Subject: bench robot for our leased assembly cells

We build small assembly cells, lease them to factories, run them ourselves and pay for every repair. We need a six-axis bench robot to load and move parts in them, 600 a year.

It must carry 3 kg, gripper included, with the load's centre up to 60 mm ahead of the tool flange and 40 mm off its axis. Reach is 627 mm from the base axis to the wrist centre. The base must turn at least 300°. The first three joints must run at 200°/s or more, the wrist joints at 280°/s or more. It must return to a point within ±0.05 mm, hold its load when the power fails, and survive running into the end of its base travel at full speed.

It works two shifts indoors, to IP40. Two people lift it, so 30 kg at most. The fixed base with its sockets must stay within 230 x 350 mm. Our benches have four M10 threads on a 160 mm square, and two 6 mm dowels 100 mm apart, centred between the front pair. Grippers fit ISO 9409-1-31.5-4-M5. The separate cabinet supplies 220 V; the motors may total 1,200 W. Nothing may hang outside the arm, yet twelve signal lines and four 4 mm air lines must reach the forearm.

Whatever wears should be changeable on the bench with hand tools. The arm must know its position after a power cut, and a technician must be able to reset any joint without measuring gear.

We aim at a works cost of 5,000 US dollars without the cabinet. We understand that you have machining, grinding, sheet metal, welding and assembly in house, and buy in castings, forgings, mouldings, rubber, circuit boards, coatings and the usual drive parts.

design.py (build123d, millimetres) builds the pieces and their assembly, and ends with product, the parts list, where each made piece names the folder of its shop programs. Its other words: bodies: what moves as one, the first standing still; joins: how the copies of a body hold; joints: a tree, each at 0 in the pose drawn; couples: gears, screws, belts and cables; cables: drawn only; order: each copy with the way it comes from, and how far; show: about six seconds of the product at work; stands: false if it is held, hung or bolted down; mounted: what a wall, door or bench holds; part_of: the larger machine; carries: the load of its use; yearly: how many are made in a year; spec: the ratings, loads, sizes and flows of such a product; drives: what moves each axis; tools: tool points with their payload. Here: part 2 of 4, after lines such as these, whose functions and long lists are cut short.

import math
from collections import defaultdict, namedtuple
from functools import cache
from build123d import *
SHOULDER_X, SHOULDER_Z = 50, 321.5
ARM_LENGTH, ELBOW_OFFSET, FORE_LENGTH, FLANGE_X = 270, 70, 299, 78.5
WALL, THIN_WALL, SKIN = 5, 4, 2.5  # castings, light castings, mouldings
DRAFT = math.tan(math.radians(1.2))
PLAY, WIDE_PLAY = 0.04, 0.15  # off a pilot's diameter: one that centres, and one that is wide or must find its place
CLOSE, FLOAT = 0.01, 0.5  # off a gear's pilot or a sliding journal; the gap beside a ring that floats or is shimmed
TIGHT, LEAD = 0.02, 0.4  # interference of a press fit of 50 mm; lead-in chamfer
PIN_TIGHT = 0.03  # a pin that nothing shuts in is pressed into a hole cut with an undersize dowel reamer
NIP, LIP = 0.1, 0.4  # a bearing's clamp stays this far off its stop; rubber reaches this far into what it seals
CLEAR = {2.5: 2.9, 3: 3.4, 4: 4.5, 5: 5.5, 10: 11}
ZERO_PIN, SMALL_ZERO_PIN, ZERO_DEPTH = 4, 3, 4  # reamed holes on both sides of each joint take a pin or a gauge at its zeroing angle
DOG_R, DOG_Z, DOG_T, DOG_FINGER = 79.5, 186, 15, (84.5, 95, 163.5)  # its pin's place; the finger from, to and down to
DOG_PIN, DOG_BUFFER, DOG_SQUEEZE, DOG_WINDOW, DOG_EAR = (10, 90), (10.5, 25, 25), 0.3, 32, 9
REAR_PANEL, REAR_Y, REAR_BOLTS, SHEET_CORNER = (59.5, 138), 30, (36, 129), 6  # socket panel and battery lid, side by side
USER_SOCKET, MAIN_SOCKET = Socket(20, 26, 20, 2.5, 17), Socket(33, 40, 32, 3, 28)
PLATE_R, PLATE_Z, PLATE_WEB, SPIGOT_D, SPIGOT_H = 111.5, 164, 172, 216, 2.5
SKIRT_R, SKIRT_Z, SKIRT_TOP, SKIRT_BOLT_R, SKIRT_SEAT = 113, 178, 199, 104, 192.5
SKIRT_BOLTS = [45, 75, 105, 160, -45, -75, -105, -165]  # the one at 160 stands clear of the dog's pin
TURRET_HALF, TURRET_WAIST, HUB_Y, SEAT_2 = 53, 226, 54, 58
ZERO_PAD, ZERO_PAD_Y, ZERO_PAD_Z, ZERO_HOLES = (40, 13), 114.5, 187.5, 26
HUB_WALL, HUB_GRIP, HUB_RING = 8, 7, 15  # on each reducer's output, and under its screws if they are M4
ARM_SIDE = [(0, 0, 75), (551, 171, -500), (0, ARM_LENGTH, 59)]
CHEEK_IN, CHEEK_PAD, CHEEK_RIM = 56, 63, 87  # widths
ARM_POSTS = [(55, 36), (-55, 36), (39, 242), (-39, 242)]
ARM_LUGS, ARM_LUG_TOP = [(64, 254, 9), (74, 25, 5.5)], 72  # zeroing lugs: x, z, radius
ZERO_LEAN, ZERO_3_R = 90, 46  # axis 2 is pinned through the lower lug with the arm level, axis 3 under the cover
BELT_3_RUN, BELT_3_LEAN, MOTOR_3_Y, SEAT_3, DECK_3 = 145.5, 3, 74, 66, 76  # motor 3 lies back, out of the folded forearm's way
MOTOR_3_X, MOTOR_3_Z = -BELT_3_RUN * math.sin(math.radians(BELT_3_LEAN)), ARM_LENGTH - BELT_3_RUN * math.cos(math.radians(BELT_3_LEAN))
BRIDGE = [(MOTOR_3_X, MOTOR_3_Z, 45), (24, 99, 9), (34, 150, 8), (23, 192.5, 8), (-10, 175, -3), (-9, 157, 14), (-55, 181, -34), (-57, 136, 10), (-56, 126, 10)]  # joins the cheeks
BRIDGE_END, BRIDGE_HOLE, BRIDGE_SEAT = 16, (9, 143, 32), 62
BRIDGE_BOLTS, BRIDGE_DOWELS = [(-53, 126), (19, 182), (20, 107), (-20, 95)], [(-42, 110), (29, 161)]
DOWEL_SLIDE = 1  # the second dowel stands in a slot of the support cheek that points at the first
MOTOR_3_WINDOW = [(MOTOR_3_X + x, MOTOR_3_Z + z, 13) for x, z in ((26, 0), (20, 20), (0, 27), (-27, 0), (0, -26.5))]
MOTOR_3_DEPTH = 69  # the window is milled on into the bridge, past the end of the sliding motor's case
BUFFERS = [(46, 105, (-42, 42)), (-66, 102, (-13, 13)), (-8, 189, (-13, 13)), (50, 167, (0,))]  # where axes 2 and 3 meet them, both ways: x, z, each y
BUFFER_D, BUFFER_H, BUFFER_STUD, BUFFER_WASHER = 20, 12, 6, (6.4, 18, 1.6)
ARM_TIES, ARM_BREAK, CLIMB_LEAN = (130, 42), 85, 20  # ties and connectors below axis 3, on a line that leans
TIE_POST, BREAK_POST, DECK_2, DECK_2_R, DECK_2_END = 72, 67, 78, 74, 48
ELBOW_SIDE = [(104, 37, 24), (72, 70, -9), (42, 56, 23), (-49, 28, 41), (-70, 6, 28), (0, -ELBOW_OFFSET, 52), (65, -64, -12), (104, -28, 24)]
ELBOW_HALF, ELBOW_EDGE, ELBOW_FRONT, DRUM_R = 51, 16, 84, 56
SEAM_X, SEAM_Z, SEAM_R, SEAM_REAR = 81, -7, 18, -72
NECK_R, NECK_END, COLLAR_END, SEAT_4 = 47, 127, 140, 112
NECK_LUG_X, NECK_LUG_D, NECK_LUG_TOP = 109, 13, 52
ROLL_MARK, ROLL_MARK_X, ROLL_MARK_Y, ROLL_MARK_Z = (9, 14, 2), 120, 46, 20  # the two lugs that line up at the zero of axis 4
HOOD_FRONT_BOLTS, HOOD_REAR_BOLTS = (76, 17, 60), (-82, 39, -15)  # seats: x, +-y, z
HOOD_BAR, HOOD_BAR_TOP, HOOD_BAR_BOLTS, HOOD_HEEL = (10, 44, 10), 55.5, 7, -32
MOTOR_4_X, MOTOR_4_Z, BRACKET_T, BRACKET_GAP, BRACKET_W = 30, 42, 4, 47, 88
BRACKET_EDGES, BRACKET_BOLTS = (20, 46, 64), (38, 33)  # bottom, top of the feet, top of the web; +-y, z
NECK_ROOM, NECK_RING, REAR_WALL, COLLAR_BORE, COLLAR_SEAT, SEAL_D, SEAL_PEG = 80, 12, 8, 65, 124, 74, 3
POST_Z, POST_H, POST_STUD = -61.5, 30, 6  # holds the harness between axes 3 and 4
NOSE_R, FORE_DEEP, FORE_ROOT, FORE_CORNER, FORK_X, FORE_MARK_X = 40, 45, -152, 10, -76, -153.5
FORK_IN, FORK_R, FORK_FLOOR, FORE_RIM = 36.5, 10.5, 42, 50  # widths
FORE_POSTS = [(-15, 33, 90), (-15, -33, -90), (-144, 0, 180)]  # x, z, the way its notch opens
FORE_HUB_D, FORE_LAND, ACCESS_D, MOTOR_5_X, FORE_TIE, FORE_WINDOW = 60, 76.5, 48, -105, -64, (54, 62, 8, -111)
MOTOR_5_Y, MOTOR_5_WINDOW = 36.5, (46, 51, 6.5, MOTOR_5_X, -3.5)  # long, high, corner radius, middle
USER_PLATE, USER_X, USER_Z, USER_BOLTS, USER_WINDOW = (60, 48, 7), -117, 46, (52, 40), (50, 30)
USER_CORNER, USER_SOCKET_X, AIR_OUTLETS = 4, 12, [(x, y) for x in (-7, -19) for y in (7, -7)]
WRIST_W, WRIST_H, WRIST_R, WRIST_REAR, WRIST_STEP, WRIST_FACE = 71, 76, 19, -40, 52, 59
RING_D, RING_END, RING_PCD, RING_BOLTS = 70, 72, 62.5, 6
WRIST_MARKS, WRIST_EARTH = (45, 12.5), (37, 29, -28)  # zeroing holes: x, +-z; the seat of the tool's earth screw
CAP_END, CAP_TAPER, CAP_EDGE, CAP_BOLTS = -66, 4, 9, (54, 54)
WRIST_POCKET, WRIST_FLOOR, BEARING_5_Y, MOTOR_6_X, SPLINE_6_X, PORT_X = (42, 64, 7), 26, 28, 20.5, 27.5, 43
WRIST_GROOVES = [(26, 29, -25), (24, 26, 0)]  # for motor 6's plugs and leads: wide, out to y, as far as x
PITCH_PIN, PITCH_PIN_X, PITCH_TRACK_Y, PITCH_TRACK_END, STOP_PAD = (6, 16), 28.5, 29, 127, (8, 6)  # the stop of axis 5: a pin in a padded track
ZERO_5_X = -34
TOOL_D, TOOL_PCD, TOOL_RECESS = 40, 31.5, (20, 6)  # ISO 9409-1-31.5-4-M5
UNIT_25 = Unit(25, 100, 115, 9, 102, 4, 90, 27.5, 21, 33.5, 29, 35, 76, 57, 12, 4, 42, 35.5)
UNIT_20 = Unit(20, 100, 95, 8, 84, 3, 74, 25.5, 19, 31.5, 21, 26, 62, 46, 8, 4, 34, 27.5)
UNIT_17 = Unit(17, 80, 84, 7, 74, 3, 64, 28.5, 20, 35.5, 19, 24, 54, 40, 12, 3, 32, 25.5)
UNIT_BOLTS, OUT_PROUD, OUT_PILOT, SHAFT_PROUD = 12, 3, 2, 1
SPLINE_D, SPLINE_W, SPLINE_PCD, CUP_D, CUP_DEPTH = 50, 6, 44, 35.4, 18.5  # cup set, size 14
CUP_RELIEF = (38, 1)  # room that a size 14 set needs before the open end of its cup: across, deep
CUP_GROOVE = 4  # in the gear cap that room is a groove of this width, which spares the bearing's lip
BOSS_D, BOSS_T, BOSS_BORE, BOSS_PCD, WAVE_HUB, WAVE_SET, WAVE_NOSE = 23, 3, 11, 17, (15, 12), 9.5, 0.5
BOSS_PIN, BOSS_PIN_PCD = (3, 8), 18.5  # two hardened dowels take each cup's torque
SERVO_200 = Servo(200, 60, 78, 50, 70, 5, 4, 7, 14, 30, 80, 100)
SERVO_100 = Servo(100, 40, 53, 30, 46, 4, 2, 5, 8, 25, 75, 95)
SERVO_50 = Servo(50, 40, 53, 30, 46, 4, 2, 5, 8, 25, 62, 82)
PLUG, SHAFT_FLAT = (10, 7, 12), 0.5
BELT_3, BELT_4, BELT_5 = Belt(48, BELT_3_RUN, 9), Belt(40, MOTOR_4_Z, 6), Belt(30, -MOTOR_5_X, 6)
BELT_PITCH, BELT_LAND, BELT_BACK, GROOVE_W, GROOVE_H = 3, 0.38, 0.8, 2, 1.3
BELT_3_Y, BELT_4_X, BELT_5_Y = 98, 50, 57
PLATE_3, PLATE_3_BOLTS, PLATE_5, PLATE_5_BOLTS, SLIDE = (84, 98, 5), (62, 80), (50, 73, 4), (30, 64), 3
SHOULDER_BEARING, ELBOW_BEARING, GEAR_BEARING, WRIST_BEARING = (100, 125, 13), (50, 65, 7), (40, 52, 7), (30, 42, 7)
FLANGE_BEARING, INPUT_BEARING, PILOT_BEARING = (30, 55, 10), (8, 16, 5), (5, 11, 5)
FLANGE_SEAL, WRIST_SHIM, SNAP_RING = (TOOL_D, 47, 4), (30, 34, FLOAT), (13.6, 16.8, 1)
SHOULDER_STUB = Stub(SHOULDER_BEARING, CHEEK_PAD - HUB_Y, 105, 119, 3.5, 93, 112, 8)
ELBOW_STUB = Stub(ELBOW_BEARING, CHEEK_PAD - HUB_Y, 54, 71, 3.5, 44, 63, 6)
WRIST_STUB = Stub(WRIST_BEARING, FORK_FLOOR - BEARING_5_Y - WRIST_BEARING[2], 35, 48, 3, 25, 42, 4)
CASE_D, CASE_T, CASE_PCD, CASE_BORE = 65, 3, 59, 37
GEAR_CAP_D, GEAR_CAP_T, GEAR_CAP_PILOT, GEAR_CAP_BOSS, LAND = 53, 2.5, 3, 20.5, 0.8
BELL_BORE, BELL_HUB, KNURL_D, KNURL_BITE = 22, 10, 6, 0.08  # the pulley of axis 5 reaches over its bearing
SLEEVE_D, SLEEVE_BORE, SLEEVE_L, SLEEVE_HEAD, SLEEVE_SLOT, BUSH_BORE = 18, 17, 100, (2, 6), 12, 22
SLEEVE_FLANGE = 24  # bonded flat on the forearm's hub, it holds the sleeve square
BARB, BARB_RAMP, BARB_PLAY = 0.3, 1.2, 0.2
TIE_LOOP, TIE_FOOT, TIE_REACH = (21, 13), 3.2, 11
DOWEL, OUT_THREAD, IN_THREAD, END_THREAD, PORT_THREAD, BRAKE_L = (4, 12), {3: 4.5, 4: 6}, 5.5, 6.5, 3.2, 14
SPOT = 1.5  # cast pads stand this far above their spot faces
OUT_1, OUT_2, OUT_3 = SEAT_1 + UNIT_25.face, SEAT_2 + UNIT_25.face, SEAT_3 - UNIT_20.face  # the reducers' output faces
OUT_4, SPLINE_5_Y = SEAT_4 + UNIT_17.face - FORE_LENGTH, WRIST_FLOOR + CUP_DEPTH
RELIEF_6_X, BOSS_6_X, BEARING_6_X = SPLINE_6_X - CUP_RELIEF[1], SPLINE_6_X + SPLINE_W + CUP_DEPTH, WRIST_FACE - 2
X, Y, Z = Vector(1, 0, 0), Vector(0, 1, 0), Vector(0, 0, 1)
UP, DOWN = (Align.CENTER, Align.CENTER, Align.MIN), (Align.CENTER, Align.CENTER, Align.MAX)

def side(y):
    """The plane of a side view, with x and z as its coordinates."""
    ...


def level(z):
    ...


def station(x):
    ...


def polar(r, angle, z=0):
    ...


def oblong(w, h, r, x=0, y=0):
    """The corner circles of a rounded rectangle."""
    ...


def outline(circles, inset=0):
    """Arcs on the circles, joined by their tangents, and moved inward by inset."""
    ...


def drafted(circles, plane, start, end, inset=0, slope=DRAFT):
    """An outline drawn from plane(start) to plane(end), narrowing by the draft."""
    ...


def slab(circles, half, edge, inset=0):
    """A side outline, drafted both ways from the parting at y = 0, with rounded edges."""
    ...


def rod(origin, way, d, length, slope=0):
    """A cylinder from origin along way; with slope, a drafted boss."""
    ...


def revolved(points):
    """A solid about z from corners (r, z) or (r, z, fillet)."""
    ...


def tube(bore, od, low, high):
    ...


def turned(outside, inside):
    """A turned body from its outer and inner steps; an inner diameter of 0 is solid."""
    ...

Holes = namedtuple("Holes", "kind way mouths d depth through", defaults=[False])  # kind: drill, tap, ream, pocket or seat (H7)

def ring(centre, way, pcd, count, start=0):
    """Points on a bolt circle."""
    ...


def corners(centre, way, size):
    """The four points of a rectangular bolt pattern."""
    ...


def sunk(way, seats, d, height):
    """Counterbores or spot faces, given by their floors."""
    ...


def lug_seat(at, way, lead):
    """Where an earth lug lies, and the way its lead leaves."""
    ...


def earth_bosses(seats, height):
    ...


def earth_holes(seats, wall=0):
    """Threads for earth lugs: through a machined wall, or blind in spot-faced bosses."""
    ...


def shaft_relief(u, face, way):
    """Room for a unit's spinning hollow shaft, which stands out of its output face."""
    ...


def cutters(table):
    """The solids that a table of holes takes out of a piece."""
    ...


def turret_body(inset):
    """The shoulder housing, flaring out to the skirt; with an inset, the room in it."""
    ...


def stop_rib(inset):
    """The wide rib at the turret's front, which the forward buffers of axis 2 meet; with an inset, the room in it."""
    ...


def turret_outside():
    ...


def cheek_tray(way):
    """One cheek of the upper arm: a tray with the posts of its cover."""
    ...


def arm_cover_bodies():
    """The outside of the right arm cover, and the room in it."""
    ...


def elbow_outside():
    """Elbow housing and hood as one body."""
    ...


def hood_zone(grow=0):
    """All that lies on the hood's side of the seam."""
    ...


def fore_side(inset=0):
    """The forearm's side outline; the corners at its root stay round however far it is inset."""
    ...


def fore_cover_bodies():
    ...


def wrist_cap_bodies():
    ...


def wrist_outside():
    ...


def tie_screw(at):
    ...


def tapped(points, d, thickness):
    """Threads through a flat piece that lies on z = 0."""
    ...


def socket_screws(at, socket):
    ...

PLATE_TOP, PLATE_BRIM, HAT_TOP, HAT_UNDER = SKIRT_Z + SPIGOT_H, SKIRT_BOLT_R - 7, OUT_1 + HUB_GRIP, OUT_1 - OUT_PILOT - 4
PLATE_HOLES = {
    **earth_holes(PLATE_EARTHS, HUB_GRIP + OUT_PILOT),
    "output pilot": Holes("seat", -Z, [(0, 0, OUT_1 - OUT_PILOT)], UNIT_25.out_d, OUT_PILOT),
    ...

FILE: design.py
def dog_side():
    """About the pin: a finger that hangs down to the lug, and a body that the window guides."""
    inner, outer, tip = DOG_FINGER[0] - DOG_R, DOG_FINGER[1] - DOG_R, DOG_FINGER[2] - DOG_Z
    sole, r, big = PLATE_WEB - DOG_Z, 2, 8
    return [(outer - r, tip + r, r), (outer - big, DOG_BUFFER[1] / 2 - big, big), (big - outer, DOG_BUFFER[1] / 2 - big, big), (r - outer, sole + r, r), (inner - r, sole - r, -r), (inner + r, tip + r, r)]


DOG_HOLES = {"pin": Holes("drill", Z, [Z * DOG_T], DOG_PIN[0] + 0.2, DOG_T, True)}


def make_stop_dog():
    with BuildPart() as dog:
        extrude(Face(outline(dog_side())), DOG_T, dir=Z)
        add(cutters(DOG_HOLES), mode=Mode.SUBTRACT)
    return dog.part


def shoulder(y):
    return Vector(SHOULDER_X, y, SHOULDER_Z)


TURRET_HOLES = {
    "plate pilot": Holes("seat", -Z, [(0, 0, SKIRT_Z)], SPIGOT_D, SPIGOT_H),
    "plate screws": Holes("drill", -Z, PLATE_HOLES["turret screws"].mouths, CLEAR[4], SKIRT_SEAT - PLATE_TOP, True),
    "plate screw seats": sunk(Z, [polar(SKIRT_BOLT_R, a, SKIRT_SEAT) for a in SKIRT_BOLTS], 7.5, 26),
    "plate dowel": Holes("ream", -Z, PLATE_HOLES["turret dowel"].mouths, 4, 7),
    "way for the zeroing pin": Holes("drill", -Z, PLATE_HOLES["zeroing hole"].mouths, ZERO_PIN + 1, TURRET_WAIST - PLATE_TOP, True),
    "zeroing hole 2": Holes("ream", Y, [shoulder(TURRET_HALF) + Vector(ARM_LUGS[1][0], 0, ARM_LUGS[1][1]).rotate(Axis.Y, ZERO_LEAN)], ZERO_PIN, ZERO_DEPTH),
    "reducer seat": Holes("seat", -Y, [shoulder(-SEAT_2)], UNIT_25.body, HUB_RING, True),
    "reducer screws": Holes("tap", -Y, ring(shoulder(-SEAT_2), -Y, UNIT_25.pcd, UNIT_BOLTS), 4, 8.5),
    "bearing seat": Holes("seat", Y, [shoulder(HUB_Y)], SHOULDER_BEARING[1] - 1.5 * TIGHT, SHOULDER_BEARING[2]),
    "bearing shoulder": Holes("pocket", Y, [shoulder(HUB_Y - SHOULDER_BEARING[2])], SHOULDER_BEARING[1] - 7, THIN_WALL, True),
    "zeroing holes, left": Holes("tap", Y, ring((0, ZERO_PAD_Y, ZERO_PAD_Z), Y, ZERO_HOLES, 2), 5, 6),
    "zeroing holes, right": Holes("tap", -Y, ring((0, -ZERO_PAD_Y, ZERO_PAD_Z), Y, ZERO_HOLES, 2), 5, 6),
}


@cache
def turret_room():
    with BuildPart() as room:
        add(turret_body(WALL))
        extrude(faces().sort_by(Axis.Z)[0], SKIRT_TOP - WALL - SKIRT_Z, dir=-Z)
        add(stop_rib(WALL))
        add([rod(polar(SKIRT_BOLT_R, a, SKIRT_Z), Z, 15, TURRET_WAIST - SKIRT_Z - 2 * WALL) for a in SKIRT_BOLTS + [0]], mode=Mode.SUBTRACT)
        add(rod((-SKIRT_BOLT_R, 0, SKIRT_Z), Z, ZERO_PIN + 5, TURRET_WAIST - SKIRT_Z - 2 * WALL), mode=Mode.SUBTRACT)
        add(rod(*TURRET_HOLES["zeroing hole 2"].mouths, -Y, 3 * ZERO_PIN, 2 * ZERO_DEPTH), mode=Mode.SUBTRACT)
        add(rod(shoulder(HUB_RING - SEAT_2), -Y, UNIT_25.od + 2, HUB_RING), mode=Mode.SUBTRACT)
        add(rod(shoulder(HUB_Y - SHOULDER_BEARING[2] - THIN_WALL), Y, SHOULDER_BEARING[1] + 12, HUB_RING), mode=Mode.SUBTRACT)
    return room.part


def make_turret():
    with BuildPart() as turret:
        add(turret_outside())
        add(turret_room(), mode=Mode.SUBTRACT)
        add(cutters(TURRET_HOLES), mode=Mode.SUBTRACT)
    return turret.part


# ================================================================ upper arm
def on_side(points, y):
    return [Vector(p[0], y, p[1]) for p in points]


def stub_seat(name, stub, y, z):
    """The spot face, pilot bore and threads that a hollow stub takes in a left cheek."""
    wall = y - (CHEEK_IN if y > CHEEK_IN else FORK_IN)
    return {
        f"{name} stub face": sunk(Y, [(0, y, z)], stub.od + 1, SPOT + 1),
        f"{name} stub pilot": Holes("seat", Y, [(0, y, z)], stub.pilot, wall, True),
        f"{name} stub screws": Holes("tap", Y, ring((0, y, z), Y, stub.pcd, stub.count, 180 / stub.count), 3, wall, True),
    }


def buffer_seat(x, y, z):
    """The place on the bridge's drafted wall that looks at a point."""
    wall = outline(BRIDGE, DRAFT * (CHEEK_IN + y)).closest_points((x, z, 0))[0]
    return Plane((wall.X, y, wall.Y), z_dir=Vector(x - wall.X, 0, z - wall.Y).normalized() + Y * DRAFT)


BUFFER_SEATS = [buffer_seat(x, y, z) for x, z, row in BUFFERS for y in row]
ARM_HOLES = {
    "reducer 2 relief": sunk(Y, [(0, OUT_PILOT - OUT_2, 0)], UNIT_25.body + 3, 4),
    "output pilot": Holes("seat", Y, [(0, OUT_PILOT - OUT_2, 0)], UNIT_25.out_d, OUT_PILOT),
    "shaft relief": shaft_relief(UNIT_25, Y * -OUT_2, Y),
    "output screw seat": sunk(-Y, [Y * -(OUT_2 + HUB_GRIP)], UNIT_25.out_pcd + 10, HUB_WALL - HUB_GRIP),
    "way to the clamp of motor 2": Holes("drill", -Y, [Y * -(OUT_2 + HUB_GRIP)], UNIT_25.bore + 1, HUB_GRIP - 2 * SHAFT_PROUD, True),
    "output screws": Holes("drill", -Y, ring((0, -CHEEK_RIM, 0), -Y, UNIT_25.out_pcd, UNIT_25.out_count), CLEAR[4], HUB_WALL, True),
    "reducer 3 pocket": sunk(Y, [(0, -SEAT_3, ARM_LENGTH)], UNIT_20.od + 2, SEAT_3 - CHEEK_IN),
    "reducer 3 seat": Holes("seat", Y, [(0, -SEAT_3, ARM_LENGTH)], UNIT_20.body, DECK_3 - SEAT_3, True),
    "reducer 3 screws": Holes("tap", -Y, ring((0, -DECK_3, ARM_LENGTH), Y, UNIT_20.pcd, UNIT_BOLTS), 3, DECK_3 - SEAT_3, True),
    "motor plate screws": Holes("tap", -Y, corners((MOTOR_3_X, -MOTOR_3_Y, MOTOR_3_Z), -Y, PLATE_3_BOLTS), 4, 12),
    "cover screws": Holes("tap", -Y, on_side(ARM_POSTS, -CHEEK_RIM), 3, 7),
    "cheek screws": Holes("tap", Y, on_side(BRIDGE_BOLTS, CHEEK_IN), 5, BRIDGE_END, True),
    "cheek dowels": Holes("ream", Y, on_side(BRIDGE_DOWELS, CHEEK_IN), 4, 7),
}


def arm_casting():
    """The driven cheek, with the bridge still solid."""
    with BuildPart() as arm:
        add(cheek_tray(-1))
        for deck, z, keep in ((DECK_2, DECK_2_END, Keep.BOTTOM), (DECK_3, ARM_POSTS[-1][1], Keep.TOP)):  # each reducer's deck reaches the walls
            add(drafted(ARM_SIDE, side, -CHEEK_IN, -deck, 2).split(level(z), keep))
        add(rod((0, -CHEEK_IN, 0), -Y, 2 * DECK_2_R, DECK_2 - CHEEK_IN, 1.3 * DRAFT))
        add(rod((0, -DECK_2, 0), -Y, UNIT_25.body + 14, CHEEK_RIM - DECK_2, 0.3))
        add(rod((0, -CHEEK_IN, ARM_LENGTH), -Y, UNIT_20.od + 18, DECK_3 - CHEEK_IN, 1.3 * DRAFT))
        add([rod(p, -Y, 11, MOTOR_3_Y - CHEEK_IN, 1.3 * DRAFT) for p in corners((MOTOR_3_X, -CHEEK_IN, MOTOR_3_Z), -Y, PLATE_3_BOLTS)])
        with BuildPart(mode=Mode.SUBTRACT):  # room for the flange of reducer 2
            add(rod((0, -CHEEK_IN, 0), -Y, 2 * (DECK_2_R - WALL), DECK_2 - WALL - CHEEK_IN, 1.5 * DRAFT))
            fillet(faces().sort_by(Axis.Y)[0].edges(), 3)
        add(drafted(BRIDGE, side, -CHEEK_IN, CHEEK_IN))
    return arm.part


def bridge_room():
    with BuildPart() as room:
        add(drafted(BRIDGE, side, -CHEEK_IN, CHEEK_IN - BRIDGE_END, WALL))
        add(rod((BRIDGE_HOLE[0], CHEEK_IN, BRIDGE_HOLE[1]), -Y, BRIDGE_HOLE[2], BRIDGE_END))
    return room.part


def buffer_holes():
    return {f"buffer {k} stud": Holes("tap", at.z_dir, [at.offset(0.3).origin], 6, BUFFER_STUD + 1, at.origin.Y < CHEEK_IN - BRIDGE_END) for k, at in enumerate(BUFFER_SEATS, 1)}


def make_upper_arm():
    with BuildPart() as arm:
        add(arm_casting())
        add(bridge_room(), mode=Mode.SUBTRACT)
        add(drafted(MOTOR_3_WINDOW, side, -CHEEK_IN - WALL, MOTOR_3_DEPTH - CHEEK_IN - WALL, 0, 0), mode=Mode.SUBTRACT)
        add(cutters(ARM_HOLES | buffer_holes()), mode=Mode.SUBTRACT)
    return arm.part


def climb(below, y, ahead=0):
    """A place on the harness's straight way up the left cheek, or ahead of it."""
    return Vector(ahead, y, -below).rotate(Axis.Y, CLIMB_LEAN) + Z * ARM_LENGTH


CLIMB_WAY, CLIMB_ACROSS = Z.rotate(Axis.Y, CLIMB_LEAN), X.rotate(Axis.Y, CLIMB_LEAN)
CHEEK_TIES = [Plane(climb(below, y), x_dir=-CLIMB_WAY, z_dir=Y).location for below, y in ((ARM_TIES[0], TIE_POST), (ARM_TIES[1], TIE_POST), (ARM_BREAK, BREAK_POST))]
CHEEK_EARTHS = [lug_seat(climb(ARM_BREAK - 7 * way, BREAK_POST, 30), Y, CLIMB_WAY * way - CLIMB_ACROSS / 3) for way in (-1, 1)]
DOWEL_LINE = (Vector(BRIDGE_DOWELS[1]) - Vector(BRIDGE_DOWELS[0])).normalized()
DOWEL_SLOT = [(*list(Vector(BRIDGE_DOWELS[1]) + DOWEL_LINE * (way * DOWEL_SLIDE / 2))[:2], DOWEL[0] / 2) for way in (-1, 1)]
CHEEK_HOLES = {
    **stub_seat("shoulder", SHOULDER_STUB, CHEEK_PAD, 0),
    **stub_seat("elbow", ELBOW_STUB, CHEEK_PAD, ARM_LENGTH),
    "bridge screw seats": sunk(Y, on_side(BRIDGE_BOLTS, BRIDGE_SEAT), 10, SPOT + 1),
    "bridge screws": Holes("drill", Y, on_side(BRIDGE_BOLTS, BRIDGE_SEAT), CLEAR[5], BRIDGE_SEAT - CHEEK_IN, True),
    "bridge dowel": Holes("ream", Y, on_side(BRIDGE_DOWELS[:1], CHEEK_IN + 2 * WALL), 4, 2 * WALL, True),
    "motor lead pass": Holes("pocket", Y, on_side([BRIDGE_HOLE], CHEEK_IN + WALL), BRIDGE_HOLE[2], WALL, True),
    "tie screws": Holes("tap", Y, [tie_screw(at) for at in CHEEK_TIES[:2]], 3, 7),
    "connector tie screw": Holes("tap", Y, [tie_screw(CHEEK_TIES[2])], 3, 7),
    "cover screws": Holes("tap", Y, on_side(ARM_POSTS, CHEEK_RIM), 3, 7),
    "zeroing holes": Holes("ream", -Y, on_side(ARM_LUGS, CHEEK_IN), ZERO_PIN, ARM_LUG_TOP - CHEEK_IN, True),
    "zeroing hole 3": Holes("ream", -Y, [(0, CHEEK_IN, ARM_LENGTH + ZERO_3_R)], ZERO_PIN, WALL, True),
    **earth_holes(CHEEK_EARTHS),
}


def support_cheek_casting():
    with BuildPart() as cheek:
        add(cheek_tray(1))
        for z, d in ((0, 2 * DECK_2_R - 4), (ARM_LENGTH, ELBOW_STUB.od + 8)):
            add(rod((0, CHEEK_IN, z), Y, d, CHEEK_PAD + SPOT - CHEEK_IN, 2 * DRAFT))
        add([rod(p, Y, 15, BRIDGE_SEAT + SPOT - CHEEK_IN, 2 * DRAFT) for p in on_side(BRIDGE_BOLTS, CHEEK_IN)])
        add([rod(p, Y, 10, 2 * WALL, 2 * DRAFT) for p in on_side(BRIDGE_DOWELS, CHEEK_IN)])
        add([drafted([(p.X, p.Z, 5) for p in (at.position, tie_screw(at))], side, CHEEK_IN, at.position.Y) for at in CHEEK_TIES])
        add(earth_bosses(CHEEK_EARTHS, 2 * WALL))
        add([rod((x, CHEEK_IN, z), Y, 2 * r, ARM_LUG_TOP - CHEEK_IN, DRAFT) for x, z, r in ARM_LUGS])
    return cheek.part


def make_support_cheek():
    with BuildPart() as cheek:
        add(support_cheek_casting())
        add(drafted(DOWEL_SLOT, side, CHEEK_IN, CHEEK_IN + 2 * WALL, 0, 0), mode=Mode.SUBTRACT)
        add(cutters(CHEEK_HOLES), mode=Mode.SUBTRACT)
    return cheek.part


def shell(outside, room):
    with BuildPart() as cover:
        add(outside)
        add(room, mode=Mode.SUBTRACT)
    return cover.part


def make_right_arm_cover():
    return shell(*arm_cover_bodies())


def make_left_arm_cover():
    return shell(*(mirror(body, Plane.XZ) for body in arm_cover_bodies()))


def stub_steps(stub):
    """The journal slides into its bearing by hand. On axes 2 and 3 the bearing centres the stub, and the reducer alone fixes the joint along its axis."""
    d, _, width = stub.bearing
    tip, step, play = -stub.neck - width, FLOAT - stub.neck, CLOSE if stub is WRIST_STUB else WIDE_PLAY
    return [(d - CLOSE * math.ceil(d / 50), tip, step), (stub.pilot - play, step, 0), (stub.od, 0, stub.flange)], [(stub.bore, tip, stub.flange)]


def stub_holes(stub):
    return {"screws": Holes("drill", Z, ring((0, 0, stub.flange), Z, stub.pcd, stub.count, 180 / stub.count), CLEAR[3], stub.flange, True)}


def hollow_stub(stub):
    with BuildPart() as part:
        add(turned(*stub_steps(stub)))
        add(cutters(stub_holes(stub)), mode=Mode.SUBTRACT)
    return part.part


def make_shoulder_stub():
    return hollow_stub(SHOULDER_STUB)


def make_elbow_stub():
    return hollow_stub(ELBOW_STUB)


def make_wrist_stub():
    return hollow_stub(WRIST_STUB)


def motor_threads(servo, thickness, spin=0):
    return {"motor screws": tapped(ring((0, 0, 0), Z, servo.pcd, servo.bolts, 45 + spin), servo.bolt, thickness)}


MOTOR_3_SPIN, MOTOR_5_SPIN = 45, -90  # turns their plugs to where there is room
PLATE_3_HOLES, PLATE_5_HOLES = motor_threads(SERVO_200, PLATE_3[2], MOTOR_3_SPIN), motor_threads(SERVO_50, PLATE_5[2], MOTOR_5_SPIN)


def motor_plate(size, bolts, bolt, slide_angle, servo, holes):
    """Slides in its slots to tension the belt."""
    with BuildPart() as plate:
        with BuildSketch():
            RectangleRounded(*size[:2], SHEET_CORNER)
            Circle(servo.pilot / 2 + 0.15, mode=Mode.SUBTRACT)
            with GridLocations(*bolts, 2, 2):
                SlotCenterToCenter(SLIDE, CLEAR[bolt], slide_angle, mode=Mode.SUBTRACT)
        extrude(amount=size[2])
        add(cutters(holes), mode=Mode.SUBTRACT)
    return plate.part


def make_motor_plate_3():
    return motor_plate(PLATE_3, PLATE_3_BOLTS, 4, 90, SERVO_200, PLATE_3_HOLES)


def make_motor_plate_5():
    return motor_plate(PLATE_5, PLATE_5_BOLTS, 3, 0, SERVO_50, PLATE_5_HOLES)


def pulley_d(belt):
    """Diameter over the teeth."""
    return round(belt.teeth * BELT_PITCH / math.pi - 2 * BELT_LAND, 2)


def groove_angles(belt):
    return [90 + 360 * (k + 0.5) / belt.teeth for k in range(belt.teeth)]


def belt_grooves(belt, low, high):
    """The round-bottomed grooves of an HTD 3M pulley."""
    with BuildPart() as grooves:
        with BuildSketch(level(low)):
            with PolarLocations(pulley_d(belt) / 2 - GROOVE_H + GROOVE_W, belt.teeth, groove_angles(belt)[0]):
                SlotCenterToCenter(GROOVE_W, GROOVE_W)
        extrude(amount=high - low)
    return grooves.part


PULLEY_3_STEPS = ([(pulley_d(BELT_3), -4.5, 5.5)], [(UNIT_20.in_d, -4.5, 0), (UNIT_20.bore, 0, 5.5)])
PULLEY_4_STEPS = ([(pulley_d(BELT_4), -3, 30.5)], [(UNIT_17.in_d, -3, 0), (SLEEVE_D + 2, 0, 30.5)])
PULLEY_3_TEETH, PULLEY_4_TEETH, PULLEY_5_TEETH = (-4.5, 5.5), (22.5, 30.5), (0, 8)


def pulley_holes(unit, length):
    return {"screws": Holes("drill", Z, ring((0, 0, length), Z, unit.in_pcd, 6), CLEAR[3], length, True)}


def reducer_pulley(steps, belt, teeth, unit):
    with BuildPart() as pulley:
        add(turned(*steps))
        add(belt_grooves(belt, *teeth), mode=Mode.SUBTRACT)
        add(cutters(pulley_holes(unit, teeth[1])), mode=Mode.SUBTRACT)
    return pulley.part


def make_reducer_pulley_3():
    return reducer_pulley(PULLEY_3_STEPS, BELT_3, PULLEY_3_TEETH, UNIT_20)


def make_reducer_pulley_4():
    return reducer_pulley(PULLEY_4_STEPS, BELT_4, PULLEY_4_TEETH, UNIT_17)


# ================================================================ elbow
def elbow_axis(y):
    return Vector(0, y, -ELBOW_OFFSET)


def pair(x, y, z):
    return [Vector(x, y, z), Vector(x, -y, z)]


HOOD_BAR_Z, POST_AT = HOOD_BAR_TOP - HOOD_BAR[2] / 2, Vector(0, HUB_GRIP - OUT_3, POST_Z)
ELBOW_EARTHS = [lug_seat(p, -X, Z) for p in pair(SEAM_REAR, 12, -23)]  # under the hood's tail
ELBOW_HOLES = {
    "reducer 3 relief": sunk(-Y, [elbow_axis(-OUT_3 - OUT_PILOT)], UNIT_20.body + 3, HUB_Y - OUT_3 - OUT_PILOT),
    "output pilot": Holes("seat", -Y, [elbow_axis(-OUT_3 - OUT_PILOT)], UNIT_20.out_d, OUT_PILOT),
    "output screws": Holes("drill", -Y, ring(elbow_axis(-OUT_3), Y, UNIT_20.out_pcd, UNIT_20.out_count), CLEAR[4], HUB_WALL + SPOT, True),
    "bearing seat": Holes("seat", Y, [elbow_axis(HUB_Y)], ELBOW_BEARING[1] - TIGHT, ELBOW_BEARING[2]),
    "bearing shoulder": Holes("pocket", Y, [elbow_axis(HUB_Y - ELBOW_BEARING[2])], ELBOW_BEARING[1] - 3, THIN_WALL, True),
    "shaft relief": shaft_relief(UNIT_20, elbow_axis(-OUT_3), -Y),
    "screw and post seats": sunk(Y, ring(elbow_axis(HUB_GRIP - OUT_3), Y, UNIT_20.out_pcd, UNIT_20.out_count) + [POST_AT], 9, SPOT + 2),
    "harness post": Holes("tap", Y, [POST_AT], 3, HUB_GRIP - 2 * SHAFT_PROUD, True),
    "reducer 4 pocket": Holes("seat", X, [(NECK_END, 0, 0)], UNIT_17.od + 1, NECK_END - SEAT_4),
    "reducer 4 seat": Holes("seat", X, [(SEAT_4, 0, 0)], UNIT_17.body, NECK_RING, True),
    "reducer 4 screws": Holes("tap", X, ring((SEAT_4, 0, 0), X, UNIT_17.pcd, UNIT_BOLTS, 15), 3, NECK_RING, True),
    "bracket screws": Holes("tap", -X, pair(SEAM_X, *BRACKET_BOLTS), 4, 7.5),
    "hood bar screws": Holes("tap", -X, pair(SEAM_X, HOOD_BAR_BOLTS, HOOD_BAR_Z), 3, 7),
    "hood screws": Holes("tap", -X, pair(SEAM_REAR, *HOOD_REAR_BOLTS[1:]), 3, REAR_WALL, True),
    "zeroing hole": Holes("tap", Z, [(NECK_LUG_X - 1, 0, NECK_LUG_TOP)], 4, 5),
    "zeroing hole 3": Holes("ream", Y, [elbow_axis(HUB_Y) + Z * ZERO_3_R], ZERO_PIN, ZERO_DEPTH),
    "zeroing hole 4": Holes("ream", Y, [(ROLL_MARK_X, ROLL_MARK_Y, ROLL_MARK_Z)], SMALL_ZERO_PIN, ZERO_DEPTH),
    **earth_holes(ELBOW_EARTHS, REAR_WALL),
}

@cache
def elbow_room():
    with BuildPart() as room:
        add(slab(ELBOW_SIDE, ELBOW_HALF, ELBOW_EDGE, WALL))
        split(bisect_by=station(SEAM_X), keep=Keep.BOTTOM)
        split(bisect_by=station(SEAM_REAR + REAR_WALL), keep=Keep.TOP)
        add(rod((SEAM_X, 0, 0), X, NECK_ROOM, SEAT_4 - NECK_RING - SEAM_X))
        add(rod(elbow_axis(HUB_WALL + SPOT - OUT_3), -Y, 2 * DRUM_R - 12, HUB_RING), mode=Mode.SUBTRACT)
        add(rod(elbow_axis(HUB_Y - ELBOW_BEARING[2] - THIN_WALL), Y, 2 * DRUM_R - 12, HUB_RING), mode=Mode.SUBTRACT)
    return room.part


def make_elbow_housing():
    with BuildPart() as housing:
        add(elbow_outside())
        add(hood_zone(), mode=Mode.SUBTRACT)
        add(elbow_room(), mode=Mode.SUBTRACT)
        add(cutters(ELBOW_HOLES), mode=Mode.SUBTRACT)
    return housing.part


HOOD_HOLES = {
    "front screw seats": sunk(Z, pair(*HOOD_FRONT_BOLTS), 12, 3),
    "front screws": Holes("drill", Z, pair(*HOOD_FRONT_BOLTS), CLEAR[4], HOOD_FRONT_BOLTS[2] - HOOD_BAR_TOP, True),
    "rear screw seats": sunk(-X, pair(*HOOD_REAR_BOLTS), 6.5, 13),
    "rear screws": Holes("drill", -X, pair(*HOOD_REAR_BOLTS), CLEAR[3], SEAM_REAR + 1 - HOOD_REAR_BOLTS[0], True),
}


def hood_room(pad_z=HOOD_BAR_TOP):
    with BuildPart() as room:
        add(slab(ELBOW_SIDE, ELBOW_HALF, ELBOW_EDGE, THIN_WALL))
        split(bisect_by=level(HOOD_HEEL))  # the solid heel passes the buffers' push on to the housing
        with Locations((SEAM_X, 0, pad_z)):  # the pad that lies on the hood bar
            Box(2 * HOOD_BAR[0] + 4, HOOD_BAR[1] + 4, 12, align=UP, mode=Mode.SUBTRACT)
        for p in pair(*HOOD_REAR_BOLTS):
            add(drafted([(p.Y, p.Z, 6.5), (1.4 * p.Y, p.Z, 6.5)], station, SEAM_REAR + 3, p.X - 20, 0, 0), mode=Mode.SUBTRACT)
    return room.part


def make_elbow_hood():
    with BuildPart() as hood:
        add(slab(ELBOW_SIDE, ELBOW_HALF, ELBOW_EDGE))
        add(hood_zone(), mode=Mode.INTERSECT)
        add(hood_room(), mode=Mode.SUBTRACT)
        add(cutters(HOOD_HOLES), mode=Mode.SUBTRACT)
    return hood.part


HOOD_BAR_HOLES = {
    "housing screws": Holes("drill", -X, pair(SEAM_X - HOOD_BAR[0], HOOD_BAR_BOLTS, HOOD_BAR_Z), CLEAR[3], HOOD_BAR[0], True),
    "hood screws": Holes("tap", Z, pair(*HOOD_FRONT_BOLTS[:2], HOOD_BAR_TOP), 4, HOOD_BAR[2], True),
}


def make_hood_bar():
    with BuildPart() as bar:
        with Locations((SEAM_X - HOOD_BAR[0] / 2, 0, HOOD_BAR_Z)):
            Box(*HOOD_BAR)
        add(cutters(HOOD_BAR_HOLES), mode=Mode.SUBTRACT)
    return bar.part


BRACKET_HOLES = {"motor screws": Holes("tap", -X, ring((MOTOR_4_X, 0, MOTOR_4_Z), X, SERVO_100.pcd, SERVO_100.bolts, 45), 4, BRACKET_T, True)}


def make_motor_bracket():
    """A hat of sheet, bent at a radius of one thickness; its feet slide to tension belt 4."""
    t, gap, tip = BRACKET_T, BRACKET_GAP / 2, BRACKET_W / 2
    low, foot, top = BRACKET_EDGES
    with BuildPart() as bracket:
        with BuildSketch(level(low)):
            Polygon((MOTOR_4_X, 0), (MOTOR_4_X + t, 0), (MOTOR_4_X + t, gap), (SEAM_X, gap), (SEAM_X, tip), (SEAM_X - t, tip), (SEAM_X - t, gap + t), (MOTOR_4_X, gap + t), align=None)
            for x, y, r in ((MOTOR_4_X + t, gap, t), (SEAM_X, gap, 2 * t), (SEAM_X - t, gap + t, t), (MOTOR_4_X, gap + t, 2 * t)):
                fillet(vertices().sort_by_distance((x, y, 0))[0], r)
            mirror(about=Plane.XZ)
        extrude(amount=top - low)
        with BuildSketch(Plane.XZ):
            Polygon((MOTOR_4_X + 3 * t, top), (SEAM_X - 3 * t, foot), (SEAM_X, foot), (SEAM_X, top), align=None)
        extrude(amount=tip, both=True, mode=Mode.SUBTRACT)
        with BuildSketch(station(MOTOR_4_X)):
            with Locations((0, MOTOR_4_Z)):
                Circle(SERVO_100.pilot / 2 + 0.15)
            with Locations(BRACKET_BOLTS, (-BRACKET_BOLTS[0], BRACKET_BOLTS[1])):
                SlotCenterToCenter(SLIDE, CLEAR[4], 90)
        extrude(amount=SEAM_X - MOTOR_4_X, mode=Mode.SUBTRACT)
        add(cutters(BRACKET_HOLES), mode=Mode.SUBTRACT)
    return bracket.part


COLLAR_LOW, COLLAR_H = SEAT_4 + UNIT_17.flange - NECK_END, COLLAR_END - NECK_END  # z = 0 is the end of the neck; the collar clears it
COLLAR_STEPS = ([(UNIT_17.od + 1 - PLAY, COLLAR_LOW, 0.5), (2 * NECK_R, 0.5, COLLAR_H)], [(COLLAR_BORE, COLLAR_LOW, COLLAR_H)])
COLLAR_SEATS = ring((0, 0, COLLAR_SEAT - NECK_END), Z, UNIT_17.pcd, UNIT_BOLTS, 15)
COLLAR_HOLES = {
    "screw seats": sunk(Z, COLLAR_SEATS, 6, COLLAR_END - COLLAR_SEAT),
    "screws": Holes("drill", Z, COLLAR_SEATS, CLEAR[3], COLLAR_SEAT - NECK_END - COLLAR_LOW, True),
}


def make_roll_collar():
    with BuildPart() as collar:
        add(turned(*COLLAR_STEPS))
        add(cutters(COLLAR_HOLES), mode=Mode.SUBTRACT)
    return collar.part


SEAL_H = FORE_LENGTH + FORE_ROOT - COLLAR_END - 1
ROLL_SEAL = [(FORE_HUB_D / 2 + 0.8, -SEAL_H), (COLLAR_BORE / 2 + LIP / 2, -SEAL_H), (COLLAR_BORE / 2 + LIP / 2, 0), (SEAL_D / 2, 0), (SEAL_D / 2, SEAL_H - 0.6), (SEAL_D / 2 - 0.6, SEAL_H),
             (FORE_HUB_D / 2 - LIP, SEAL_H), (FORE_HUB_D / 2 - LIP, SEAL_H - 1), (FORE_HUB_D / 2 + 0.8, SEAL_H - 3)]


def make_roll_seal():
    """Half covers the collar's screws, pegged in their counterbores; the lip runs on the forearm's hub."""
    with BuildPart() as seal:
        add(revolved(ROLL_SEAL))
        with PolarLocations((SEAL_D - SEAL_PEG - LIP / 2) / 2, UNIT_BOLTS, 15):
            Cylinder(SEAL_PEG / 2, SEAL_PEG, align=DOWN)
    return seal.part


def barb(d, bore, wall):
    """The ring on a plastic tube that snaps out behind a wall."""
    z = -wall - BARB_PLAY
    return revolved([(bore / 2 + LEAD, z), (d / 2 + BARB, z), (d / 2 - PLAY, z - BARB_RAMP), (bore / 2 + LEAD, z - BARB_RAMP)])


SLEEVE_GAP = oblong(SLEEVE_SLOT, 2 * SLEEVE_D, 5.5)


def make_cable_sleeve():
    """Flanged steel tube that keeps the harness off the spinning bore of reducer 4; a tie holds the harness between its two tongues."""
    with BuildPart() as sleeve:
        add(tube(SLEEVE_BORE, SLEEVE_D, -SLEEVE_L, SLEEVE_HEAD[1]))
        add(tube(SLEEVE_BORE, SLEEVE_FLANGE, 0, SLEEVE_HEAD[0]))
        add(drafted(SLEEVE_GAP, level, *SLEEVE_HEAD, 0, 0), mode=Mode.SUBTRACT)
    return sleeve.part


BUSH_WALL = WRIST_STUB.flange + WRIST_STUB.neck + WRIST_BEARING[2]
BUSH_STEPS = ([(WRIST_STUB.bore - 2 * PLAY, -BUSH_WALL - BARB_PLAY - BARB_RAMP - LEAD, 0), (WRIST_STUB.bore + 4, 0, 1.5)], [(BUSH_BORE, -BUSH_WALL - BARB_PLAY - BARB_RAMP - LEAD, 1.5)])


def make_lead_bush():
    """Lines the wrist stub for the leads of motor 6."""
    with BuildPart() as bush:
        add(turned(*BUSH_STEPS))
        add(barb(WRIST_STUB.bore, BUSH_BORE, BUSH_WALL))
    return bush.part


# ================================================================ forearm
FORE_TIE_AT = Plane((FORE_TIE, FORE_RIM, 0), x_dir=-X, z_dir=Y).location
PLATE_5_POCKET = oblong(PLATE_5[0] + SLIDE + 2, PLATE_5[1] + 1, 6.5, MOTOR_5_X)
FORE_EARTHS = [lug_seat((-50, FORK_FLOOR + WALL, -24 * way), Y, X * way) for way in (-1, 1)]
FORE_HOLES = {
    **earth_holes(FORE_EARTHS),
    "output pilot": Holes("seat", -X, [(OUT_4 - OUT_PILOT, 0, 0)], UNIT_17.out_d, OUT_PILOT),
    "output screws": Holes("drill", -X, ring((OUT_4, 0, 0), X, UNIT_17.out_pcd, UNIT_17.out_count), CLEAR[3], HUB_WALL, True),
    "shaft relief": shaft_relief(UNIT_17, X * OUT_4, -X),
    "sleeve seat": Holes("seat", -X, [(OUT_4 + 2 * SHAFT_PROUD, 0, 0)], SLEEVE_D + NIP, HUB_WALL - 2 * SHAFT_PROUD, True),  # bored, with a gap for retaining compound
    "driver access": sunk(X, [(OUT_4 + HUB_WALL, 0, 0)], ACCESS_D, FORK_X - OUT_4 - HUB_WALL),
    "gear case face": sunk(-Y, [(0, -FORK_FLOOR, 0)], CASE_D + 1, FORE_RIM - FORK_FLOOR),
    "gear case pilot": Holes("seat", -Y, [(0, -FORK_FLOOR, 0)], SPLINE_D, FORK_FLOOR - FORK_IN, True),
    "gear case screws": Holes("tap", -Y, ring((0, -FORK_FLOOR, 0), -Y, CASE_PCD, 6, 30), 3, FORK_FLOOR - FORK_IN, True),
    **stub_seat("wrist", WRIST_STUB, FORK_FLOOR, 0),
    "stop pin": Holes("ream", Y, [(PITCH_PIN_X, FORK_FLOOR + SPOT, 0)], PITCH_PIN[0] - PIN_TIGHT, FORK_FLOOR + SPOT - FORK_IN, True),
    "zeroing hole 5": Holes("ream", Y, [(ZERO_5_X, FORK_FLOOR + SPOT, 0)], SMALL_ZERO_PIN, FORK_FLOOR + SPOT - FORK_IN, True),
    "zeroing hole 4": Holes("ream", Y, [(FORE_MARK_X, ROLL_MARK_Y, ROLL_MARK_Z)], SMALL_ZERO_PIN, ZERO_DEPTH),
    "motor plate screws": Holes("tap", -Y, corners((MOTOR_5_X, -MOTOR_5_Y, 0), -Y, PLATE_5_BOLTS), 3, WALL, True),
    "right cover screws": Holes("tap", -Y, on_side(FORE_POSTS, -FORE_RIM), 3, 7),
    "left cover screws": Holes("tap", Y, on_side(FORE_POSTS, FORE_RIM), 3, 7),
    "tie screw": Holes("tap", Y, [tie_screw(FORE_TIE_AT)], 3, 7),
    "user plate screws": Holes("tap", Z, corners((USER_X, 0, USER_Z), Z, USER_BOLTS), 3, 8, True),
}


def roll_mark():
    return drafted(oblong(*ROLL_MARK, FORE_MARK_X, ROLL_MARK_Z), side, 0, ROLL_MARK_Y)


@cache
def forearm_casting():
    """The forearm with its two trays; fork and motor room are still solid."""
    floor, inset = FORK_FLOOR + SPOT, DRAFT * FORE_RIM + THIN_WALL
    with BuildPart() as body:
        add(drafted(fore_side(), side, 0, FORE_RIM))
        with BuildPart(mode=Mode.SUBTRACT):
            add(drafted(fore_side(), side, FORE_RIM, floor, inset, 1.3 * DRAFT))
            fillet(faces().sort_by(Axis.Y)[0].edges(), 2)
        for x, z, _ in FORE_POSTS:
            wall = outline(fore_side(), inset - 0.5).closest_points((x, z, 0))[0]
            add(drafted([(x, z, 4), (wall.X, wall.Y, 3.2)], side, FORK_FLOOR, FORE_RIM))
        mirror(about=Plane.XZ)
        add(drafted([(FORE_TIE, 0, 5), (FORE_TIE - TIE_REACH, 0, 5)], side, FORK_FLOOR, FORE_RIM))
        add(drafted(PLATE_5_POCKET, side, -FORE_RIM, -MOTOR_5_Y - SPOT, SPOT), mode=Mode.SUBTRACT)
        add(earth_bosses(FORE_EARTHS, WALL + 1))
        add(roll_mark() - rod((FORE_ROOT, 0, 0), -X, FORE_LAND, ROLL_MARK[0]))
        add(rod((OUT_4 - OUT_PILOT, 0, 0), X, FORE_HUB_D, FORE_ROOT + 2 - OUT_4 + OUT_PILOT))
        add(rod((FORE_ROOT, 0, 0), X, FORE_LAND, 2))
        with BuildPart():  # the pad under the user plate
            add(slab(oblong(USER_PLATE[0] + 3, 12, 1, USER_X, USER_Z), USER_PLATE[1] / 2 + 1, 0))
            split(bisect_by=level(USER_Z), keep=Keep.BOTTOM)
    return body.part


def forearm_room():
    rear, front = FORE_ROOT + WALL + 1, FORK_X - WALL
    with BuildPart() as room:
        add(drafted(oblong(front - rear, 2 * (FORE_DEEP - WALL - 1), 4, (front + rear) / 2), side, WALL - MOTOR_5_Y, FORK_IN, 0, 0))
        add(drafted(oblong(*FORE_WINDOW), side, FORK_IN, FORK_FLOOR + SPOT, 0, 0))
        add(drafted(oblong(*MOTOR_5_WINDOW), side, WALL - MOTOR_5_Y, -MOTOR_5_Y - SPOT, 0, 0))
    return room.part


def make_forearm():
    with BuildPart() as forearm:
        add(forearm_casting())
        add(forearm_room(), mode=Mode.SUBTRACT)
        add(drafted(oblong(-2 * FORK_X, 2 * FORK_IN, FORK_R), level, -USER_Z, USER_Z, 0, 0), mode=Mode.SUBTRACT)
        add(drafted(PLATE_5_POCKET, side, -MOTOR_5_Y, -FORE_RIM, 0, 0), mode=Mode.SUBTRACT)
        add(drafted(oblong(*USER_WINDOW, 6.5, USER_X), level, USER_Z, USER_Z - 10, 0, 0), mode=Mode.SUBTRACT)
        add(cutters(FORE_HOLES), mode=Mode.SUBTRACT)
    return forearm.part


def make_forearm_cover():
    return shell(*fore_cover_bodies())


USER_PLATE_HOLES = {
    "socket bore": Holes("drill", Z, [(USER_SOCKET_X, 0, USER_PLATE[2])], USER_SOCKET.rear + 0.5, USER_PLATE[2], True),
    "plate screws": Holes("drill", Z, corners((0, 0, USER_PLATE[2]), Z, USER_BOLTS), CLEAR[3], USER_PLATE[2], True),
    "socket screws": tapped(socket_screws((USER_SOCKET_X, 0), USER_SOCKET), 2.5, USER_PLATE[2]),
    "air ports": tapped(AIR_OUTLETS, 5, USER_PLATE[2]),
}


def make_user_plate():
    with BuildPart() as plate:
        with BuildSketch():
            RectangleRounded(*USER_PLATE[:2], USER_CORNER)
        extrude(amount=USER_PLATE[2])
        add(cutters(USER_PLATE_HOLES), mode=Mode.SUBTRACT)
    return plate.part


CASE_SEAT, CASE_NECK = SPLINE_5_Y - FORK_FLOOR, -WRIST_STUB.neck  # z = 0 is the floor of the forearm's tray
CASE_TIP, CASE_TOP = CASE_NECK - GEAR_BEARING[2], CASE_SEAT + SPLINE_W - GEAR_CAP_PILOT - 2 * NIP
CASE_STEPS = ([(GEAR_BEARING[0] - CLOSE, CASE_TIP, CASE_NECK), (GEAR_BEARING[0] + 3.5, CASE_NECK, FORK_IN - FORK_FLOOR), (SPLINE_D - CLOSE, FORK_IN - FORK_FLOOR, 0),
               (CASE_D, 0, CASE_T), (GEAR_CAP_D, CASE_T, CASE_TOP)],
              [(CASE_BORE, CASE_TIP, CASE_SEAT), (SPLINE_D, CASE_SEAT, CASE_TOP)])
CASE_HOLES = {
    "flange screws": Holes("drill", Z, ring((0, 0, CASE_T), Z, CASE_PCD, 6, 30), CLEAR[3], CASE_T, True),
    "spline screws": Holes("tap", Z, ring((0, 0, CASE_SEAT), Z, SPLINE_PCD, 6), 3, 5),
}


def make_gear_case():
    """Holds the circular spline of axis 5, and is the wrist's right-hand journal."""
    with BuildPart() as case:
        add(turned(*CASE_STEPS))
        add(cutters(CASE_HOLES), mode=Mode.SUBTRACT)
    return case.part


INPUT_LOW = WAVE_NOSE + LAND  # z = 0 is the outer face of the circular spline
INPUT_HIGH = INPUT_LOW + INPUT_BEARING[2]
SNAP_GROOVE = (SNAP_RING[1], INPUT_HIGH, INPUT_HIGH + SNAP_RING[2])
GEAR_CAP_H = SNAP_GROOVE[2] + LAND
GEAR_CAP_STEPS = ([(GEAR_CAP_D, -GEAR_CAP_PILOT, GEAR_CAP_T), (GEAR_CAP_BOSS, GEAR_CAP_T, GEAR_CAP_H)],
                  [(SPLINE_D, -GEAR_CAP_PILOT, 0), (CASE_BORE, 0, WAVE_NOSE), (SNAP_RING[0], WAVE_NOSE, INPUT_LOW), (INPUT_BEARING[1], INPUT_LOW, GEAR_CAP_H)])
GEAR_CAP_HOLES = {"screws": Holes("drill", Z, ring((0, 0, GEAR_CAP_T), Z, SPLINE_PCD, 6), CLEAR[3], GEAR_CAP_T, True)}


def make_gear_cap():
    """Holds the input bearing between a lip and a snap ring."""
    with BuildPart() as cap:
        add(turned(*GEAR_CAP_STEPS))
        add(tube(0, *SNAP_GROOVE), mode=Mode.SUBTRACT)
        add(tube(CUP_RELIEF[0] - 2 * CUP_GROOVE, CUP_RELIEF[0], 0, CUP_RELIEF[1]), mode=Mode.SUBTRACT)
        add(cutters(GEAR_CAP_HOLES), mode=Mode.SUBTRACT)
    return cap.part


PULLEY_5_TEETH = tuple(BELT_5_Y - SPLINE_5_Y - SPLINE_W + z for z in (-3.5, 4.5))  # shaft and pulley share the cap's z
BELL_FLOOR = GEAR_CAP_H + FLOAT
PULLEY_5_STEPS = ([(pulley_d(BELT_5), *PULLEY_5_TEETH)], [(BELL_BORE, PULLEY_5_TEETH[0], INPUT_HIGH), (KNURL_D, INPUT_HIGH, PULLEY_5_TEETH[1])])
SHAFT_TIP = -SPLINE_W - CUP_DEPTH - PILOT_BEARING[2] / 2
SHAFT_STEPS = ([(PILOT_BEARING[0] - CLOSE, SHAFT_TIP, SHAFT_TIP + 6), (INPUT_BEARING[0], SHAFT_TIP + 6, WAVE_NOSE), (BELL_HUB, WAVE_NOSE, INPUT_LOW),
                (INPUT_BEARING[0] + TIGHT / 4, INPUT_LOW, INPUT_HIGH - NIP), (KNURL_D + KNURL_BITE, INPUT_HIGH - NIP, PULLEY_5_TEETH[1])],
               [(0, SHAFT_TIP, PULLEY_5_TEETH[1])])
SHAFT_FLAT_Z, SHAFT_FLAT_W = -SPLINE_W - WAVE_SET, 3.2  # the flats' ends hold the set screws against the wave generator's thrust


def flats(d, z, length):
    """Two flats for set screws, toward x and y."""
    with BuildPart() as cut:
        with Locations((0, 0, z)):
            with PolarLocations(d / 2 - SHAFT_FLAT + 1, 2, angular_range=180):
                Box(2, d - 2, length)
    return cut.part


def make_input_shaft():
    """Its bearing lies between the collar and the pulley's hub; the tip floats in the pilot bearing."""
    with BuildPart() as shaft:
        add(turned(*SHAFT_STEPS))
        add(flats(INPUT_BEARING[0], SHAFT_FLAT_Z, SHAFT_FLAT_W), mode=Mode.SUBTRACT)
    return shaft.part


def make_reducer_pulley_5():
    """A bell, pressed on the knurled end of the input shaft."""
    with BuildPart() as pulley:
        add(turned(*PULLEY_5_STEPS))
        add(tube(BELL_HUB, BELL_BORE, INPUT_HIGH, BELL_FLOOR), mode=Mode.SUBTRACT)
        add(belt_grooves(BELT_5, *PULLEY_5_TEETH), mode=Mode.SUBTRACT)
    return pulley.part


# ================================================================ wrist
WRIST_SEAT, WRIST_WALL, SPLINE_6_SPIN = WRIST_W / 2 - BEARING_5_Y, WRIST_FLOOR - WRIST_POCKET[0] / 2, 30
PITCH_TRACK_ENDS = [side(PITCH_TRACK_Y).from_local_coords(polar(PITCH_PIN_X, way * PITCH_TRACK_END)) for way in (1, -1)]
WRIST_EARTHS = [lug_seat((WRIST_REAR, -26.5, -14), -X, Z)]  # under the cap
WRIST_HOLES = {
    "lug screws": earth_holes(WRIST_EARTHS)["lug screws"],
    "output bearing seat": Holes("seat", X, [(WRIST_FACE, 0, 0)], FLANGE_BEARING[1], WRIST_FACE - BEARING_6_X),
    "spline seat": Holes("seat", X, [(BEARING_6_X, 0, 0)], SPLINE_D, BEARING_6_X - SPLINE_6_X),
    "cup relief": sunk(X, [(RELIEF_6_X, 0, 0)], *CUP_RELIEF),
    "motor pilot": Holes("seat", X, [(RELIEF_6_X, 0, 0)], SERVO_50.pilot, RELIEF_6_X - MOTOR_6_X, True),
    "ring screws": Holes("tap", X, ring((WRIST_FACE, 0, 0), X, RING_PCD, RING_BOLTS, 30), 3, 8),
    "spline screws": Holes("tap", X, ring((SPLINE_6_X, 0, 0), -X, SPLINE_PCD, 6, SPLINE_6_SPIN), 3, SPLINE_6_X - MOTOR_6_X, True),
    "motor screws": Holes("tap", X, ring((SPLINE_6_X, 0, 0), X, SERVO_50.pcd, 2, 45), 4, SPLINE_6_X - MOTOR_6_X, True),
    "cap screws": Holes("tap", -X, corners((WRIST_REAR, 0, 0), X, CAP_BOLTS), 3, 7),
    "right bearing seat": Holes("seat", -Y, [(0, -WRIST_W / 2, 0)], GEAR_BEARING[1] - TIGHT, WRIST_SEAT),
    "flexspline face": sunk(-Y, [(0, -WRIST_FLOOR, 0)], GEAR_BEARING[1] - 4, BEARING_5_Y - WRIST_FLOOR),
    "pilot bearing seat": Holes("seat", -Y, [(0, -WRIST_FLOOR, 0)], PILOT_BEARING[1] - TIGHT / 2, PILOT_BEARING[2] / 2),
    "pilot bearing relief": Holes("pocket", -Y, [(0, PILOT_BEARING[2] / 2 - WRIST_FLOOR, 0)], 9, 0.5),
    "flexspline screws": Holes("tap", -Y, ring((0, -WRIST_FLOOR, 0), -Y, BOSS_PCD, 6), 3, WRIST_WALL, True),
    "flexspline pins": Holes("ream", -Y, ring((0, -WRIST_FLOOR, 0), -Y, BOSS_PIN_PCD, 2, 90), BOSS_PIN[0] - TIGHT, WRIST_WALL, True),
    "left bearing seat": Holes("seat", Y, [(0, WRIST_W / 2, 0)], WRIST_BEARING[1] - 0.75 * TIGHT, WRIST_SEAT),
    "lead pass": Holes("pocket", Y, [(0, BEARING_5_Y, 0)], WRIST_BEARING[1] - 4, BEARING_5_Y - WRIST_POCKET[0] / 2, True),
    "zeroing pin": Holes("ream", Y, [(ZERO_5_X, WRIST_W / 2, 0)], SMALL_ZERO_PIN, ZERO_DEPTH),
    "side port seat": sunk(Y, [(PORT_X, WRIST_W / 2 - 4, 0)], 7.5, 4),
    "side port": Holes("tap", Y, [(PORT_X, WRIST_W / 2 - 4, 0)], 4, (WRIST_W - SPLINE_D) / 2 - 4, True),
    "lower port": Holes("tap", -Z, [(PORT_X, 0, -WRIST_H / 2)], 4, (WRIST_H - SPLINE_D) / 2, True),
    "zeroing holes": Holes("tap", Y, ring((WRIST_MARKS[0], WRIST_W / 2, 0), Y, 2 * WRIST_MARKS[1], 2, 90), 4, 3),
    "earth seat": sunk(Y, [WRIST_EARTH], 11, 6.5),
    "earth screw": Holes("tap", Y, [WRIST_EARTH], 3, 7),
}


def make_wrist_housing():
    with BuildPart() as housing:
        add(wrist_outside())
        with BuildSketch(station(WRIST_REAR)):
            RectangleRounded(*WRIST_POCKET)
        extrude(amount=MOTOR_6_X - WRIST_REAR, mode=Mode.SUBTRACT)
        for wide, out, end in WRIST_GROOVES:
            with BuildSketch(station(WRIST_REAR)):
                RectangleRounded(out, wide, 5.5, align=(Align.MIN, Align.CENTER))
            extrude(amount=end - WRIST_REAR, mode=Mode.SUBTRACT)
        with BuildSketch(side(PITCH_TRACK_Y)):
            SlotArc(Edge.make_circle(PITCH_PIN_X, start_angle=-PITCH_TRACK_END, end_angle=PITCH_TRACK_END), STOP_PAD[0])
        extrude(amount=WRIST_SEAT, dir=Y, mode=Mode.SUBTRACT)
        add(cutters(WRIST_HOLES), mode=Mode.SUBTRACT)
    return housing.part


def make_wrist_cap():
    return shell(*wrist_cap_bodies())


RING_H, RING_SEAT = RING_END - WRIST_FACE, BEARING_6_X + FLANGE_BEARING[2] - WRIST_FACE
RING_STEPS = ([(RING_D, NIP, RING_H)], [(FLANGE_BEARING[1], NIP, RING_SEAT), (FLANGE_SEAL[1], RING_SEAT, RING_H)])
RING_HOLES = {
    "screws": Holes("drill", Z, ring((0, 0, RING_H), Z, RING_PCD, RING_BOLTS, 30), CLEAR[3], RING_H, True),
    "zeroing hole": Holes("ream", Z, [(-RING_PCD / 2, 0, RING_H)], SMALL_ZERO_PIN, ZERO_DEPTH),  # a gauge joins it to the tool's pin hole
}


def make_output_ring():
    with BuildPart() as part:
        add(turned(*RING_STEPS))
        add(cutters(RING_HOLES), mode=Mode.SUBTRACT)
    return part.part


TOOL_H, TOOL_END = FLANGE_X - BEARING_6_X, BOSS_6_X - BEARING_6_X  # z = 0 is the bearing's inner face
TOOL_TIP, NUT_THREAD, NUT_D, NUT_LAND, NUT_LOW = TOOL_END - BOSS_T + 0.5, FLANGE_BEARING[0], 44, 37, TOOL_END + 2 * NIP
TOOL_STEPS = ([(BOSS_BORE - CLOSE, TOOL_TIP, TOOL_END), (FLANGE_BEARING[0], TOOL_END, FLANGE_BEARING[2]), (TOOL_D, FLANGE_BEARING[2], TOOL_H)],
              [(0, TOOL_TIP, TOOL_H - TOOL_RECESS[1]), (TOOL_RECESS[0], TOOL_H - TOOL_RECESS[1], TOOL_H)])
TOOL_RELIEF = (NUT_THREAD - 1.6, -0.5, 1.5)  # ends the M30 x 1 of the clamp nut
